**Mid clamp for framed solar modules**

**Who needs it and why**
Roof installers fix thousands of modules a week. They need a clamp that stands in the gap between two modules, holds both frames to the rail and earths them, with no loose pieces to drop.

**Goals**
- Goes into the rail from above, anywhere along it, by hand, with a push of at most 100 N.
- Stands by itself and can be slid until tightened.
- Tightened from above with the 5 mm hexagon bit that crews carry; drivers are set to 9 N m.
- Can be taken out again and reused.

**Must fit**
- Anodised aluminium frames, 30 to 45 mm high, with one version for all.
- Our rail channel: mouth 14.3 mm, widening to 15.5 mm at the top; lips 4.2 mm thick; floor 6 mm under the lips.

**Limits**
- Gap between modules: at most 22 mm, set by the clamp itself.
- Covers at most 15 mm of each module's edge, to keep shade off the cells.
- Stands at most 12 mm above the frames.
- Mass: at most 60 g.

**Loads and environment**
- Wind uplift of 1.5 kN on one clamp.
- 25 years outdoors, -40 to +85 °C.

**Earthing**
- UL 2703, arrays up to 1000 V DC.
- Frame to rail: at most 0.1 ohm, with no preparation of the frame.
- Fault of 750 A for 4 s, shared by the four clamps on a module.

**Business**
- 500,000 a year.
- Factory cost: at most €0.60, complete.
- We make light-metal mounting hardware. New tooling may cost at most €60,000, and bench assembly may take at most 30 seconds a clamp.

The designer's answer:

**What the brief comes down to**

The clamp has two load cases. Wind pulls with 1.5 kN. The driver pulls harder: at 9 N m a dry M6 screw gives 9 / (0.39 × 6 mm) = 3.8 kN at a friction of 0.3, and 9 / (0.27 × 6 mm) = 5.6 kN at 0.2. So tightening sizes the metal. The low figure matters too, because it must still make the earth bond.

**Getting into the rail and staying there**

1. *One sprung foot.* A T-nut turned under the lips needs a separate spring to hold it up, which costs money and bench time. A plastic clip would face 25 years of sun and break the earth path. I choose an inverted U of aluminium whose two legs are the spring and end in hooks.

2. *Soft legs, locked by the screw.* The hooks measure 16.2 mm across, so each closes 0.95 mm to pass the 14.3 mm mouth. The leg's thin wall is 1.3 mm thick. I estimate 37 N at each hook, still to be tested. Over the 26.6 mm from hook to root that gives 37 × 26.6 / (19 × 1.3² / 6) = 184 MPa, against a yield of 240. Stiffer legs that hold by themselves lose: a wall twice as thick would pass yield over the same 0.95 mm. Instead, each leg carries a shoe, and the screw runs down between the two.

3. *Shoe gap 5.65 mm, ±0.1.* The thinnest M6 screw measures 5.79 mm, so it still bears on both shoes. The legs then cannot close. A 30° lead-in lets the tip enter.

4. *Shoulders.* The base is 17.5 mm wide and the rail's opening 15.5 mm, so a shoulder on each leg lands on the rail and keeps the clamp upright.

**One screw for frames of 30 to 45 mm**

5. *M6 × 40 socket screw, fully threaded.* M6 takes the 5 mm bit. On a 45 mm frame, 1.7 mm of full thread lies between the parallel faces of the shoes; a 35 mm screw would not reach them. On a 30 mm frame the tip is 3.5 mm above the channel's floor, which a 45 mm screw would strike.

6. *Cap held up.* A rubber ring on the thread keeps the cap against the screw's head, so a 45 mm frame slides under with about 2 mm to spare. The ring has done its work once the clamp is tight, so its ageing matters little until the clamp is reused, when a perished ring has to be replaced.

**Pressing on two frames without standing proud**

7. *Aluminium cap, 40 × 44 mm.* A flat 3 mm stainless plate of that size weighs 42 g, against about 21 g for this cap, and would take the clamp to about 70 g. The cap's floor is 5 mm thick. At the screw hole it sees 2.8 kN × 10.4 mm / (33.4 × 5² / 6) = 209 MPa, with the frames bearing 13 mm from the axis. A 30 mm long cap would reach about 300 MPa.

8. *Sunken head.* A channel 3.3 mm deep takes the washer and part of the head. The head then tops out 9.3 mm above the frames. On the crest it would stand 12.6 mm above them.

9. *Rib between the frames.* It stops the cap from turning and, with the bonding plate around it, sets a gap of 19.7 mm. The base is 19 mm long, so it stands in the same gap.

**Through the anodising**

10. *Stainless plate with four collars.* Ridges on the aluminium wings would be softer than the oxide. Bent teeth alone fold flat and only scrape. So the plate also has short drawn collars, loaded endwise and backed by the wings. At the lowest pull each carries 950 N on 1.07 mm², or about 890 MPa, which should sink it into an aluminium frame. From there the path runs through cap, star washer, screw and base to the rail.

**Where the base is worked hardest at 5.6 kN**

- Hook's neck, 3.65 mm thick: 2.8 kN × 2.8 mm / 42 mm³ + 2.8 kN / 69 mm² = about 226 MPa.
- Leg wall: 2.8 kN / (1.3 × 19) = 113 MPa, plus about 97 MPa from spreading by a middling screw.
- Bridge at the tapped hole: 2.8 kN × 6.2 mm / 90 mm³ = about 193 MPa. This is why the boss is 8 mm deep. It also gives over 6 mm of thread.

**Making it**

- *Base and cap, aluminium 6061-T6:* each is one extruded section, sawn, drilled and tumbled; the base is also countersunk and tapped. Profile dies cost far less than casting moulds, and common casting alloys yield too early for the legs. Extrusion asks for a constant section and rounded corners, here at least 0.4 mm.
- *Bonding plate, stainless steel 304, 0.4 mm:* made in a progressive die. It asks for one thickness and inside bend radii no smaller than the sheet.
- *Bought:* ISO 4762 M6 × 40 screw in A2-70, fully threaded and unwaxed; DIN 6797 J star washer; 5 × 1 EPDM O-ring.

**Assembly**

1. Put the star washer on the screw.
2. Pass the screw through the cap from the channel side.
3. Push the plate over the rib, with its teeth away from the wings.
4. Roll the ring up to the plate.
5. Turn the screw into the base until the head is 26 mm above it. The tip is then level with the tops of the shoes, and the legs can close.

**Check against the brief**

- Push by hand, 100 N: to be tested. 2 × 37 N × tan(25° + 17°) gives about 67 N at a friction of 0.3.
- Stands and slides: to be tested in the rail.
- 5 mm bit from above: met.
- 9 N m: missed with a greased screw, to be tested with a dry one. The sums stay under 240 MPa with a middling screw, but the thickest, 5.97 mm, takes the wall's skin to about 250 MPa, and higher still where the shoe gap is at its tightest, so it yields locally. The screw must stay dry: greased, it could pull 7.5 kN, and the hooks' necks would pass yield. Installers do grease stainless screws, and a bent hook could let a module go in the wind, so before release base and cap need a stronger alloy than 6061-T6, one that stays under yield at 7.5 kN even with the thickest screw in the tightest gap. The leg wall asks for most, 113 × 7.5 / 5.6 + 97 × 0.42 / 0.23 = about 328 MPa, as that screw spreads the shoes by 0.42 mm and a middling one by 0.23, and such an alloy may cost more and weather less well. 6082-T6, at about 260 MPa, is too weak. 7075 is strong enough, but it is hard to extrude into a profile that nearly closes round its inside, as the base's does, and it corrodes sooner when bare. Still to be worked out with the extruder is an alloy that yields above 328 MPa, can be pressed with a 1.3 mm wall, lasts 25 years without a coating that would break the earth path, and leaves the clamp within €0.60. If there is none, the leg, the bridge and the cap need another shape, as at 7.5 kN the bridge sees 193 × 7.5 / 5.6 = about 258 MPa and the cap 209 × 7.5 / 5.6 = about 280 MPa, both past the yield of 6061-T6. The model doesn't have this stronger alloy yet.
- Out and reusable: to be tested. The screw is backed out, a module slid aside and the legs pinched. Lifting a module breaks its bond, so a jumper goes on first.
- Frames 30 to 45 mm: met. At 30 mm the plate clears the base by 1.2 mm.
- Rail channel: to be tested. The base fits on nominal sizes, but the shoe gap must be gauged on the extrusion.
- Gap, 22 mm: met, 19.7 mm.
- Cover, 15 mm: met, 12.4 mm at most with the rib's play.
- Height, 12 mm: met, 9.3 mm.
- Mass, 60 g: met, 50 g.
- Uplift, 1.5 kN: to be tested in the rail. Even the lowest screw pull, 3.8 kN, exceeds it, so the frames should stay pressed down. But the wind acts on a base that tightening has already loaded, local yield included.
- 25 years outdoors: to be tested. The metals are aluminium and stainless, and the open section drains. From -40 to +85 °C isn't shown either: aluminium swells and shrinks more than the stainless screw, so the screw's pull has to be measured at both temperatures.
- UL 2703 and 0.1 ohm: to be tested on anodised frames. The collars are the doubtful point, and so are the hooks if the rail is anodised, as their barbs are rounded. So the rail has to be in the test too, and if the hooks don't get through its oxide, the base needs a piercing point of hard stainless steel, which isn't in the model yet.
- Fault current: to be tested. A quarter of 750 A warms the screw by about 65 K in 4 s. One screw alone would overheat, so the design relies on the four clamps sharing and on the string fuse.
- €0.60 and €60,000: not costed. Prices for parts, tools and bench time at 500,000 a year have to be obtained before release. Legs that are their own spring, two plain profiles, one press tool and standard bought parts serve both.
- 30 seconds at the bench: to be tested. Five pieces go on one screw, with no riveting.

design.py (build123d, millimetres) builds the pieces and their assembly, and ends with product, the parts list, where each made piece names the folder of its shop programs. Its other words: bodies: what moves as one, the first standing still; joins: how the copies of a body hold; joints: a tree, each at 0 in the pose drawn; holds_by: the pair that keeps a setting, or hand, or load; stops: copies that meet at the end of a range; followers: pushed along until they touch; order: each copy with the way it comes from, and how far; show: about six seconds of the product at work; stands: false if it is held, hung or bolted down; mounted: what a wall, door or bench holds; comes_out: pulls right out; pushed: stays until it is moved on; part_of: the larger machine; limbs: a latch, tab or flap that bends as part of its piece; carries: the load of its use; yearly: how many are made in a year; spec: the ratings, loads, sizes and flows of such a product; tools: tool points with their payload.

FILE: design.py
"""Click-in mid clamp for framed solar modules. The rail runs along y, the frames' edges along x."""

from math import asin, cos, degrees, isclose, radians, sin, tan

from build123d import *


# Socket screw, ISO 4762 M6 x 40, A2-70, unwaxed and fitted dry. The fully threaded kind, as the usual 24 of thread
# would stop short of low frames; a longer screw would bottom in the rail's channel
THREAD_D, PITCH, SCREW_L, POINT = 6, 1, 40, 0.6
HEAD_D, HEAD_H, HEAD_R, KEY_AF = 10, 6, 0.8, 5
KEY_DEPTH = 3.3
SCREW_OUT = 26

# Star washer, DIN 6797 J for M6
WASHER_BORE, WASHER_D, WASHER_T = 6.4, 11, 0.7
WASHER_TEETH, WASHER_ROOT_D, WASHER_GAP = 8, 8.8, 1.2  # the twisted teeth are drawn flat

# O-ring 5 x 1 that holds the cap up under the head, as it sits stretched in the thread's groove
RING_BORE, RING_CORD, RING_SQUEEZE = 5.5, 1, 0.1

CORNER_R = 0.4  # an extrusion die leaves no sharp corner

# Base: heights from the tips of the hooks, widths across both legs
BASE_W, BASE_L, BASE_H = 17.5, 19, 33.5
WALL = 1.3  # the leg's spring
BRIDGE_T, BOSS_W, BOSS_H, SLOT_R = 3.6, 10, 8, 0.8
VEE_W, VEE_H, VEE_R = 4.6, 1.4, 1
SCORE_W, SCORE_H = 1.2, 0.4  # groove that centres the drill
SINK_D, SINK_ANGLE = 7.5, 90  # starts the screw, and gives the ring room on low frames
ARM_Z, ARM_T = 15.4, 1.9
SHOE_Z, SHOE_H, SHOE_T, SHOE_BACK_W = 14, 5.5, 1.6, 10.2
SHOE_GAP = THREAD_D - 0.35  # gauged to +-0.1, so that the thinnest M6-6g screw, 5.79, still bears on both shoes
SHOE_LEAD, SHOE_LEAD_H, SHOE_R = 30, 1, 1.5  # short, so that full threads lie between the shoes on high frames
THIGH_W, KNEE_W, KNEE_Z, ANKLE_Z, LEG_R = 12.8, 11.4, 11.5, 5.5, 3
ANKLE_W, THROAT_W, THROAT_R = 6.2, 13.3, 0.6
TOE_W, TOE_BEVEL, CHIN_R = 11.4, 45, 1.5
HOOK_W, HOOK_Z, HOOK_RAKE = 16.2, 3.3, 12
HOOK_LEAD = 25  # the bevel that rides over the rail's lip
NECK_W, NECK_R = 14.4, 0.8
SHOULDER_Z = 7.8  # the land that stands on the rail is flat for only 0.4, between its radii

# Mate of the hooks: the system's own rail channel. Its mouth opens to 15.5 at the top, its floor is 6 under the lips
RAIL_MOUTH, RAIL_LIP = 14.3, 4.2
FRAME_LOW, FRAME_HIGH = 30, 45  # module frames that the wings take

# Cap: heights from the underside of the rib, and of the wings
CAP_L, CAP_W = 40, 44
RIB_W, RIB_H = 18.5, 2.8
CHANNEL_W, FLOOR_T, CREST_W = 15, 5, 18
WEB_R = 0.8  # both sides of the web that carries a wing, rounded for the screw's preload
WING_ROOT, WING_TIP = 5.5, 2.3
CAP_HOLE = 6.6  # ISO 273 medium

SHEET, BEND_R, RIB_PLAY = 0.4, 0.4, 0.2
PLATE_L, EAR_W, EAR_R, NOTCH_R = 32.5, 16.5, 0.4, 0.2
PLATE_W, PLATE_HOLE = 35, 6.4
TOOTH_W, TOOTH_L, TOOTH_NECK, TOOTH_ANGLE = 5, 2.1, 0.4, 35
# Piercing collars, two a frame: the wing backs them and drives them endwise through the anodising
COLLAR_BORE, COLLAR_H, COLLAR_PITCH_X, COLLAR_PITCH_Y = 1.5, 0.5, 22, 26

PLATE_INSIDE = RIB_W + 2 * RIB_PLAY
HEAD_Z = BASE_H + SCREW_OUT
CAP_Z = HEAD_Z - WASHER_T - FLOOR_T
RING_Z = CAP_Z - SHEET - RING_CORD / 2 + RING_SQUEEZE
RAIL_TOP = HOOK_Z + RAIL_LIP  # with the hooks drawn up under the lips


def slope(angle):
    return tan(radians(angle))


def both_sides(half):
    """A symmetric outline from the corners (across, up, radius) of one half."""
    return half + [(-u, v, r) for u, v, r in reversed(half) if u]


SHOE_TOP, ARM_TOP = SHOE_Z + SHOE_H, ARM_Z + ARM_T
TOE_Z = CORNER_R - CORNER_R / sin(radians(TOE_BEVEL))  # the rounded tip lies at 0
BARB_ANGLE = (90 - HOOK_LEAD - HOOK_RAKE) / 2  # half of the barb's point
BARB_REACH = CORNER_R / sin(radians(BARB_ANGLE))  # from the centre of its radius to its sharp corner
BARB_X = HOOK_W / 2 - CORNER_R + BARB_REACH * cos(radians(HOOK_RAKE + BARB_ANGLE))
BARB_Z = HOOK_Z - CORNER_R + BARB_REACH * sin(radians(HOOK_RAKE + BARB_ANGLE))
CHIN_H = (BARB_X - TOE_W / 2 - (BARB_Z - TOE_Z) * slope(HOOK_LEAD)) / (slope(TOE_BEVEL) - slope(HOOK_LEAD))  # both bevels meet
BASE_SECTION = both_sides([
    # bridge, from the vee outward
    (0, BASE_H - BOSS_H + VEE_H, VEE_R),
    (VEE_W / 2, BASE_H - BOSS_H, CORNER_R),
    (BOSS_W / 2, BASE_H - BOSS_H, CORNER_R),
    (BOSS_W / 2, BASE_H - BRIDGE_T, SLOT_R),
    (BASE_W / 2 - WALL, BASE_H - BRIDGE_T, SLOT_R),
    # arm and shoe
    (BASE_W / 2 - WALL, ARM_TOP, CORNER_R),
    (SHOE_BACK_W / 2, ARM_TOP, CORNER_R),
    (SHOE_BACK_W / 2, SHOE_TOP, CORNER_R),
    (SHOE_GAP / 2 + SHOE_LEAD_H * slope(SHOE_LEAD), SHOE_TOP, CORNER_R),
    (SHOE_GAP / 2, SHOE_TOP - SHOE_LEAD_H, SHOE_R),
    (SHOE_GAP / 2, SHOE_Z, CORNER_R),
    (SHOE_GAP / 2 + SHOE_T, SHOE_Z, CORNER_R),
    (SHOE_GAP / 2 + SHOE_T, ARM_Z, CORNER_R),
    # inside of the leg
    (THIGH_W / 2, ARM_Z, CORNER_R),
    (KNEE_W / 2, KNEE_Z, LEG_R),
    (ANKLE_W / 2, ANKLE_Z, LEG_R),
    (ANKLE_W / 2, TOE_Z + (TOE_W - ANKLE_W) / 2 / slope(TOE_BEVEL), CORNER_R),
    # hook, groove for the rail's lip, shoulder
    (TOE_W / 2, TOE_Z, CORNER_R),
    (TOE_W / 2 + CHIN_H * slope(TOE_BEVEL), TOE_Z + CHIN_H, CHIN_R),
    (BARB_X, BARB_Z, CORNER_R),
    (THROAT_W / 2, BARB_Z - (BARB_X - THROAT_W / 2) * slope(HOOK_RAKE), THROAT_R),
    (NECK_W / 2, SHOULDER_Z, NECK_R),
    (BASE_W / 2, SHOULDER_Z, CORNER_R),
    # top
    (BASE_W / 2, BASE_H, CORNER_R),
    (SCORE_W / 2, BASE_H, CORNER_R),
    (0, BASE_H - SCORE_H, CORNER_R),
])

CAP_SECTION = both_sides([
    (RIB_W / 2, 0, CORNER_R),
    (RIB_W / 2, RIB_H, WEB_R),
    (CAP_W / 2, RIB_H, CORNER_R),
    (CAP_W / 2, RIB_H + WING_TIP, CORNER_R),
    (CREST_W / 2, RIB_H + WING_ROOT, CORNER_R),
    (CHANNEL_W / 2, RIB_H + WING_ROOT, CORNER_R),
    (CHANNEL_W / 2, FLOOR_T, WEB_R),
])

HAT_SECTION = both_sides([
    (PLATE_INSIDE / 2 + SHEET, -SHEET, BEND_R + SHEET),
    (PLATE_INSIDE / 2 + SHEET, RIB_H - SHEET, BEND_R),
    (PLATE_W / 2, RIB_H - SHEET, 0),
    (PLATE_W / 2, RIB_H, 0),
    (PLATE_INSIDE / 2, RIB_H, BEND_R + SHEET),
    (PLATE_INSIDE / 2, 0, BEND_R),
])


def rounded(corners):
    """The face inside corners (across, up, radius)."""
    with BuildSketch() as outline:
        Polygon(*[(u, v) for u, v, _ in corners], align=None)
        for u, v, r in corners:
            if r:
                fillet(outline.vertices().sort_by_distance((u, v, 0))[0], r)
    return outline.sketch


def make_base():
    with BuildPart() as base:
        with BuildSketch(Plane.XZ):
            add(rounded(BASE_SECTION))
        extrude(amount=BASE_L / 2, both=True)
        with Locations((0, 0, BASE_H)):
            CounterSinkHole(THREAD_D / 2, SINK_D / 2, BOSS_H, SINK_ANGLE)  # ISO 261 M6, through the boss only
    return base.part


def make_cap():
    with BuildPart() as cap:
        with BuildSketch(Plane.YZ):
            add(rounded(CAP_SECTION))
        extrude(amount=CAP_L / 2, both=True)
        Hole(CAP_HOLE / 2)
    return cap.part


def make_tooth():
    """A pointed tab at the end of a flange, bent down to scrape the frame as it is pressed flat."""
    root = Plane.YZ.shift_origin((0, (PLATE_W - TOOTH_W) / 2, RIB_H - SHEET)).offset(PLATE_L / 2)
    bend = Axis(root.origin + (TOOTH_NECK, 0, -BEND_R), (0, 1, 0))
    with BuildPart() as tooth:
        with BuildSketch(root):
            Rectangle(TOOTH_W, SHEET, align=(Align.CENTER, Align.MIN))
        extrude(amount=TOOTH_NECK)
        revolve(tooth.faces().sort_by(Axis.X)[-1], bend, TOOTH_ANGLE)
        with BuildSketch(Location(bend.position, (0, TOOTH_ANGLE, 0)) * Pos(Z=BEND_R)):
            Polygon((0, -TOOTH_W / 2), (TOOTH_L, 0), (0, TOOTH_W / 2), align=None)
        extrude(amount=SHEET)
    return tooth.part


def make_bonding_plate():
    with BuildPart() as plate:
        add(make_tooth())
        mirror(about=Plane.XZ)
        mirror(about=Plane.YZ)
        with BuildSketch(Plane.YZ):
            add(rounded(HAT_SECTION))
        extrude(amount=PLATE_L / 2, both=True)
        with BuildSketch():
            RectangleRounded(CAP_L, EAR_W, EAR_R)
        extrude(amount=-SHEET)
        roots = plate.edges().filter_by(Axis.Z).filter_by(lambda e: isclose(abs(e.center().X), PLATE_L / 2) and isclose(e.length, SHEET))
        fillet(roots, NOTCH_R)
        Hole(PLATE_HOLE / 2)
        with Locations((0, 0, RIB_H)), GridLocations(COLLAR_PITCH_X, COLLAR_PITCH_Y, 2, 2):
            Cylinder((COLLAR_BORE + SHEET) / 2, SHEET + COLLAR_H, align=(Align.CENTER, Align.CENTER, Align.MAX))
            Hole(COLLAR_BORE / 2)
    return plate.part


def make_screw():
    with BuildPart() as screw:
        Cylinder(HEAD_D / 2, HEAD_H, align=(Align.CENTER, Align.CENTER, Align.MIN))
        fillet(screw.edges().sort_by(Axis.Z)[-1], HEAD_R)
        Cylinder(THREAD_D / 2, SCREW_L, align=(Align.CENTER, Align.CENTER, Align.MAX))
        chamfer(screw.edges().sort_by(Axis.Z)[0], POINT)
        with BuildSketch(Plane.XY.offset(HEAD_H)):
            RegularPolygon(KEY_AF / 2, 6, major_radius=False)
        extrude(amount=-KEY_DEPTH, mode=Mode.SUBTRACT)
    return screw.part


def make_star_washer():
    with BuildPart() as washer:
        with BuildSketch():
            Circle(WASHER_D / 2)
            Circle(WASHER_BORE / 2, mode=Mode.SUBTRACT)
            with PolarLocations(0, WASHER_TEETH):
                Rectangle(WASHER_ROOT_D / 2, WASHER_GAP, align=(Align.MIN, Align.CENTER), mode=Mode.SUBTRACT)
        extrude(amount=WASHER_T)
    return washer.part


def make_retaining_ring():
    with BuildPart() as ring:
        Torus((RING_BORE + RING_CORD) / 2, RING_CORD / 2)
    return ring.part


if __name__ == "__main__":
    assembly = Compound(children=[
        Location((0, 0, 0)) * make_base(),  # Base-1
        Location((0, 0, CAP_Z)) * make_cap(),  # Cap-1
        Location((0, 0, CAP_Z)) * make_bonding_plate(),  # Bonding plate-1
        Location((0, 0, HEAD_Z)) * make_screw(),  # Screw-1
        Location((0, 0, HEAD_Z - WASHER_T)) * make_star_washer(),  # Star washer-1
        Location((0, 0, RING_Z)) * make_retaining_ring(),  # Retaining ring-1
    ])

TURN = 360 / PITCH  # degrees of the key for 1 mm
OPEN = (SCREW_OUT - SCREW_L) * TURN  # the tip leaves the base
RING_SEAT = BASE_H - (SINK_D - RING_BORE - RING_CORD) / 2 / slope(SINK_ANGLE / 2) + RING_CORD / 2 / sin(radians(SINK_ANGLE / 2))
SHUT = (RING_Z - RING_SEAT) * TURN  # the ring lands in the countersink
ON_HIGH_FRAME, ON_LOW_FRAME = ((CAP_Z + RIB_H - SHEET - RAIL_TOP - frame) * TURN for frame in (FRAME_HIGH, FRAME_LOW))
LEGS = {"left leg": -1, "right leg": 1}
LEG_PIVOT = BASE_H - BOSS_H - 0.5
CLICK_IN = -degrees(asin((HOOK_W - RAIL_MOUTH) / 2 / (LEG_PIVOT - HOOK_Z)))  # each hook closes 0.95 to pass the lips
SPREAD = degrees(asin((THREAD_D - SHOE_GAP) / 2 / (LEG_PIVOT - SHOE_TOP + SHOE_LEAD_H)))

product = {
    "name": "Solar module mid clamp",
    "yearly": 500000,
    "pieces": {
        "Base": {"folder": "base", "material": "aluminium 6061-T6", "finish": "aluminium",
                 "threads": [{"male": False, "d": THREAD_D, "pitch": PITCH, "from": [0, 0, BASE_H], "to": [0, 0, BASE_H - BOSS_H]}]},
        "Cap": {"folder": "cap", "material": "aluminium 6061-T6", "finish": "aluminium"},
        "Bonding plate": {"folder": "bonding_plate", "material": "stainless steel 304", "finish": "stainless steel"},
        "Screw": {"bought": "ISO4762 M6x40 A2-70 fully threaded", "material": "stainless steel 304", "finish": "stainless steel"},
        "Star washer": {"bought": "toothed lock washer DIN 6797 J 6.4, stainless", "material": "stainless spring steel 301", "finish": "stainless steel", "grams": 0.3},
        "Retaining ring": {"bought": "ORING 5x1", "material": "rubber EPDM", "finish": "black rubber"},
    },
    "bodies": {"base": ["Base-1"], "screw": ["Screw-1", "Retaining ring-1"], "cap": ["Cap-1", "Bonding plate-1", "Star washer-1"]},
    "joins": [["Retaining ring-1", "Screw-1", "press"]],  # stretched on, it lodges in the thread
    "joints": [
        {"name": "tighten", "type": "screw", "on": "base", "moves": "screw", "at": [0, 0, BASE_H], "axis": [0, 0, -1],
         "pitch": PITCH, "range": [OPEN, SHUT], "comes_out": True},
        {"name": "swivel", "type": "hinge", "on": "screw", "moves": "cap", "at": [0, 0, CAP_Z], "axis": [0, 0, 1],
         "holds_by": ["Retaining ring-1", "Bonding plate-1"]},  # once fitted, the frames on both sides of the rib hold it
    ],
    "stops": [{"joint": "tighten", "at": SHUT, "between": ["Retaining ring-1", "Base-1"]}],  # in use the frames stop it sooner
    # The legs close to click in. Then the screw runs between the shoes, spreads the legs and keeps them from closing again.
    "limbs": [{"name": leg, "of": "Base-1", "box": [[min(side, side * BASE_W), -BASE_L, 0], [max(side, side * BASE_W), BASE_L, LEG_PIVOT]],
               "at": [side * (BASE_W - WALL) / 2, 0, LEG_PIVOT], "axis": [0, -side, 0], "range": [CLICK_IN, SPREAD]} for leg, side in LEGS.items()],
    "followers": [{"joint": leg, "between": [leg, "Screw-1"], "pushed": True} for leg in LEGS],
    "order": [{"put": ["Screw-1"]}] + [{"put": [copy], "from": [0, 0, -1], "travel": SCREW_L + 5}
                                       for copy in ("Star washer-1", "Cap-1", "Bonding plate-1", "Retaining ring-1", "Base-1")],
    # The frames keep the cap square to the rail while the screw turns in it; the collars sink into them
    "show": [
        {"move": dict.fromkeys(LEGS, CLICK_IN), "seconds": 0.7},
        {"move": dict.fromkeys(LEGS, 0), "seconds": 0.2},
        {"move": {"tighten": ON_HIGH_FRAME, "swivel": ON_HIGH_FRAME}, "seconds": 1.2},
        {"move": {"tighten": ON_LOW_FRAME, "swivel": ON_LOW_FRAME}, "seconds": 2.5},
        {"move": {"tighten": 0, "swivel": 0}, "seconds": 1.4},
        {"move": dict.fromkeys(LEGS, 0), "seconds": 0.1},
    ],
    "stands": False,
    "mounted": ["Base-1"],
    "part_of": "solar array on mounting rails",
    "carries": [{"on": ["Cap-1"], "newtons": 1500, "way": [0, 0, 1]}],  # wind lifts the modules
    "spec": {
        "size": [CAP_L, CAP_W, HEAD_Z + HEAD_H],
        "grams": 50,
        "mates": [["Base-1", "click-in rail channel"], ["Bonding plate-1", "module frame 30 to 45"]],
        # With the screw backed out and a module slid aside, the legs are pinched above the rail and the base is rocked out
        "swap": {"pull": [0, 0, 1], "grip": "Base-1", "release": "tighten", "live": False, "tools": True},
        "loads": [{"joint": "tighten", "newton_metres": 9}],  # dry only: 3.8 to 5.6 kN of preload at a friction of 0.3 to 0.2
        "volts": 1000, "amps": 25, "ka": 0.75, "watts_lost": 0,  # the array that it earths; no current in service, and a fuse clears a fault
    },
}
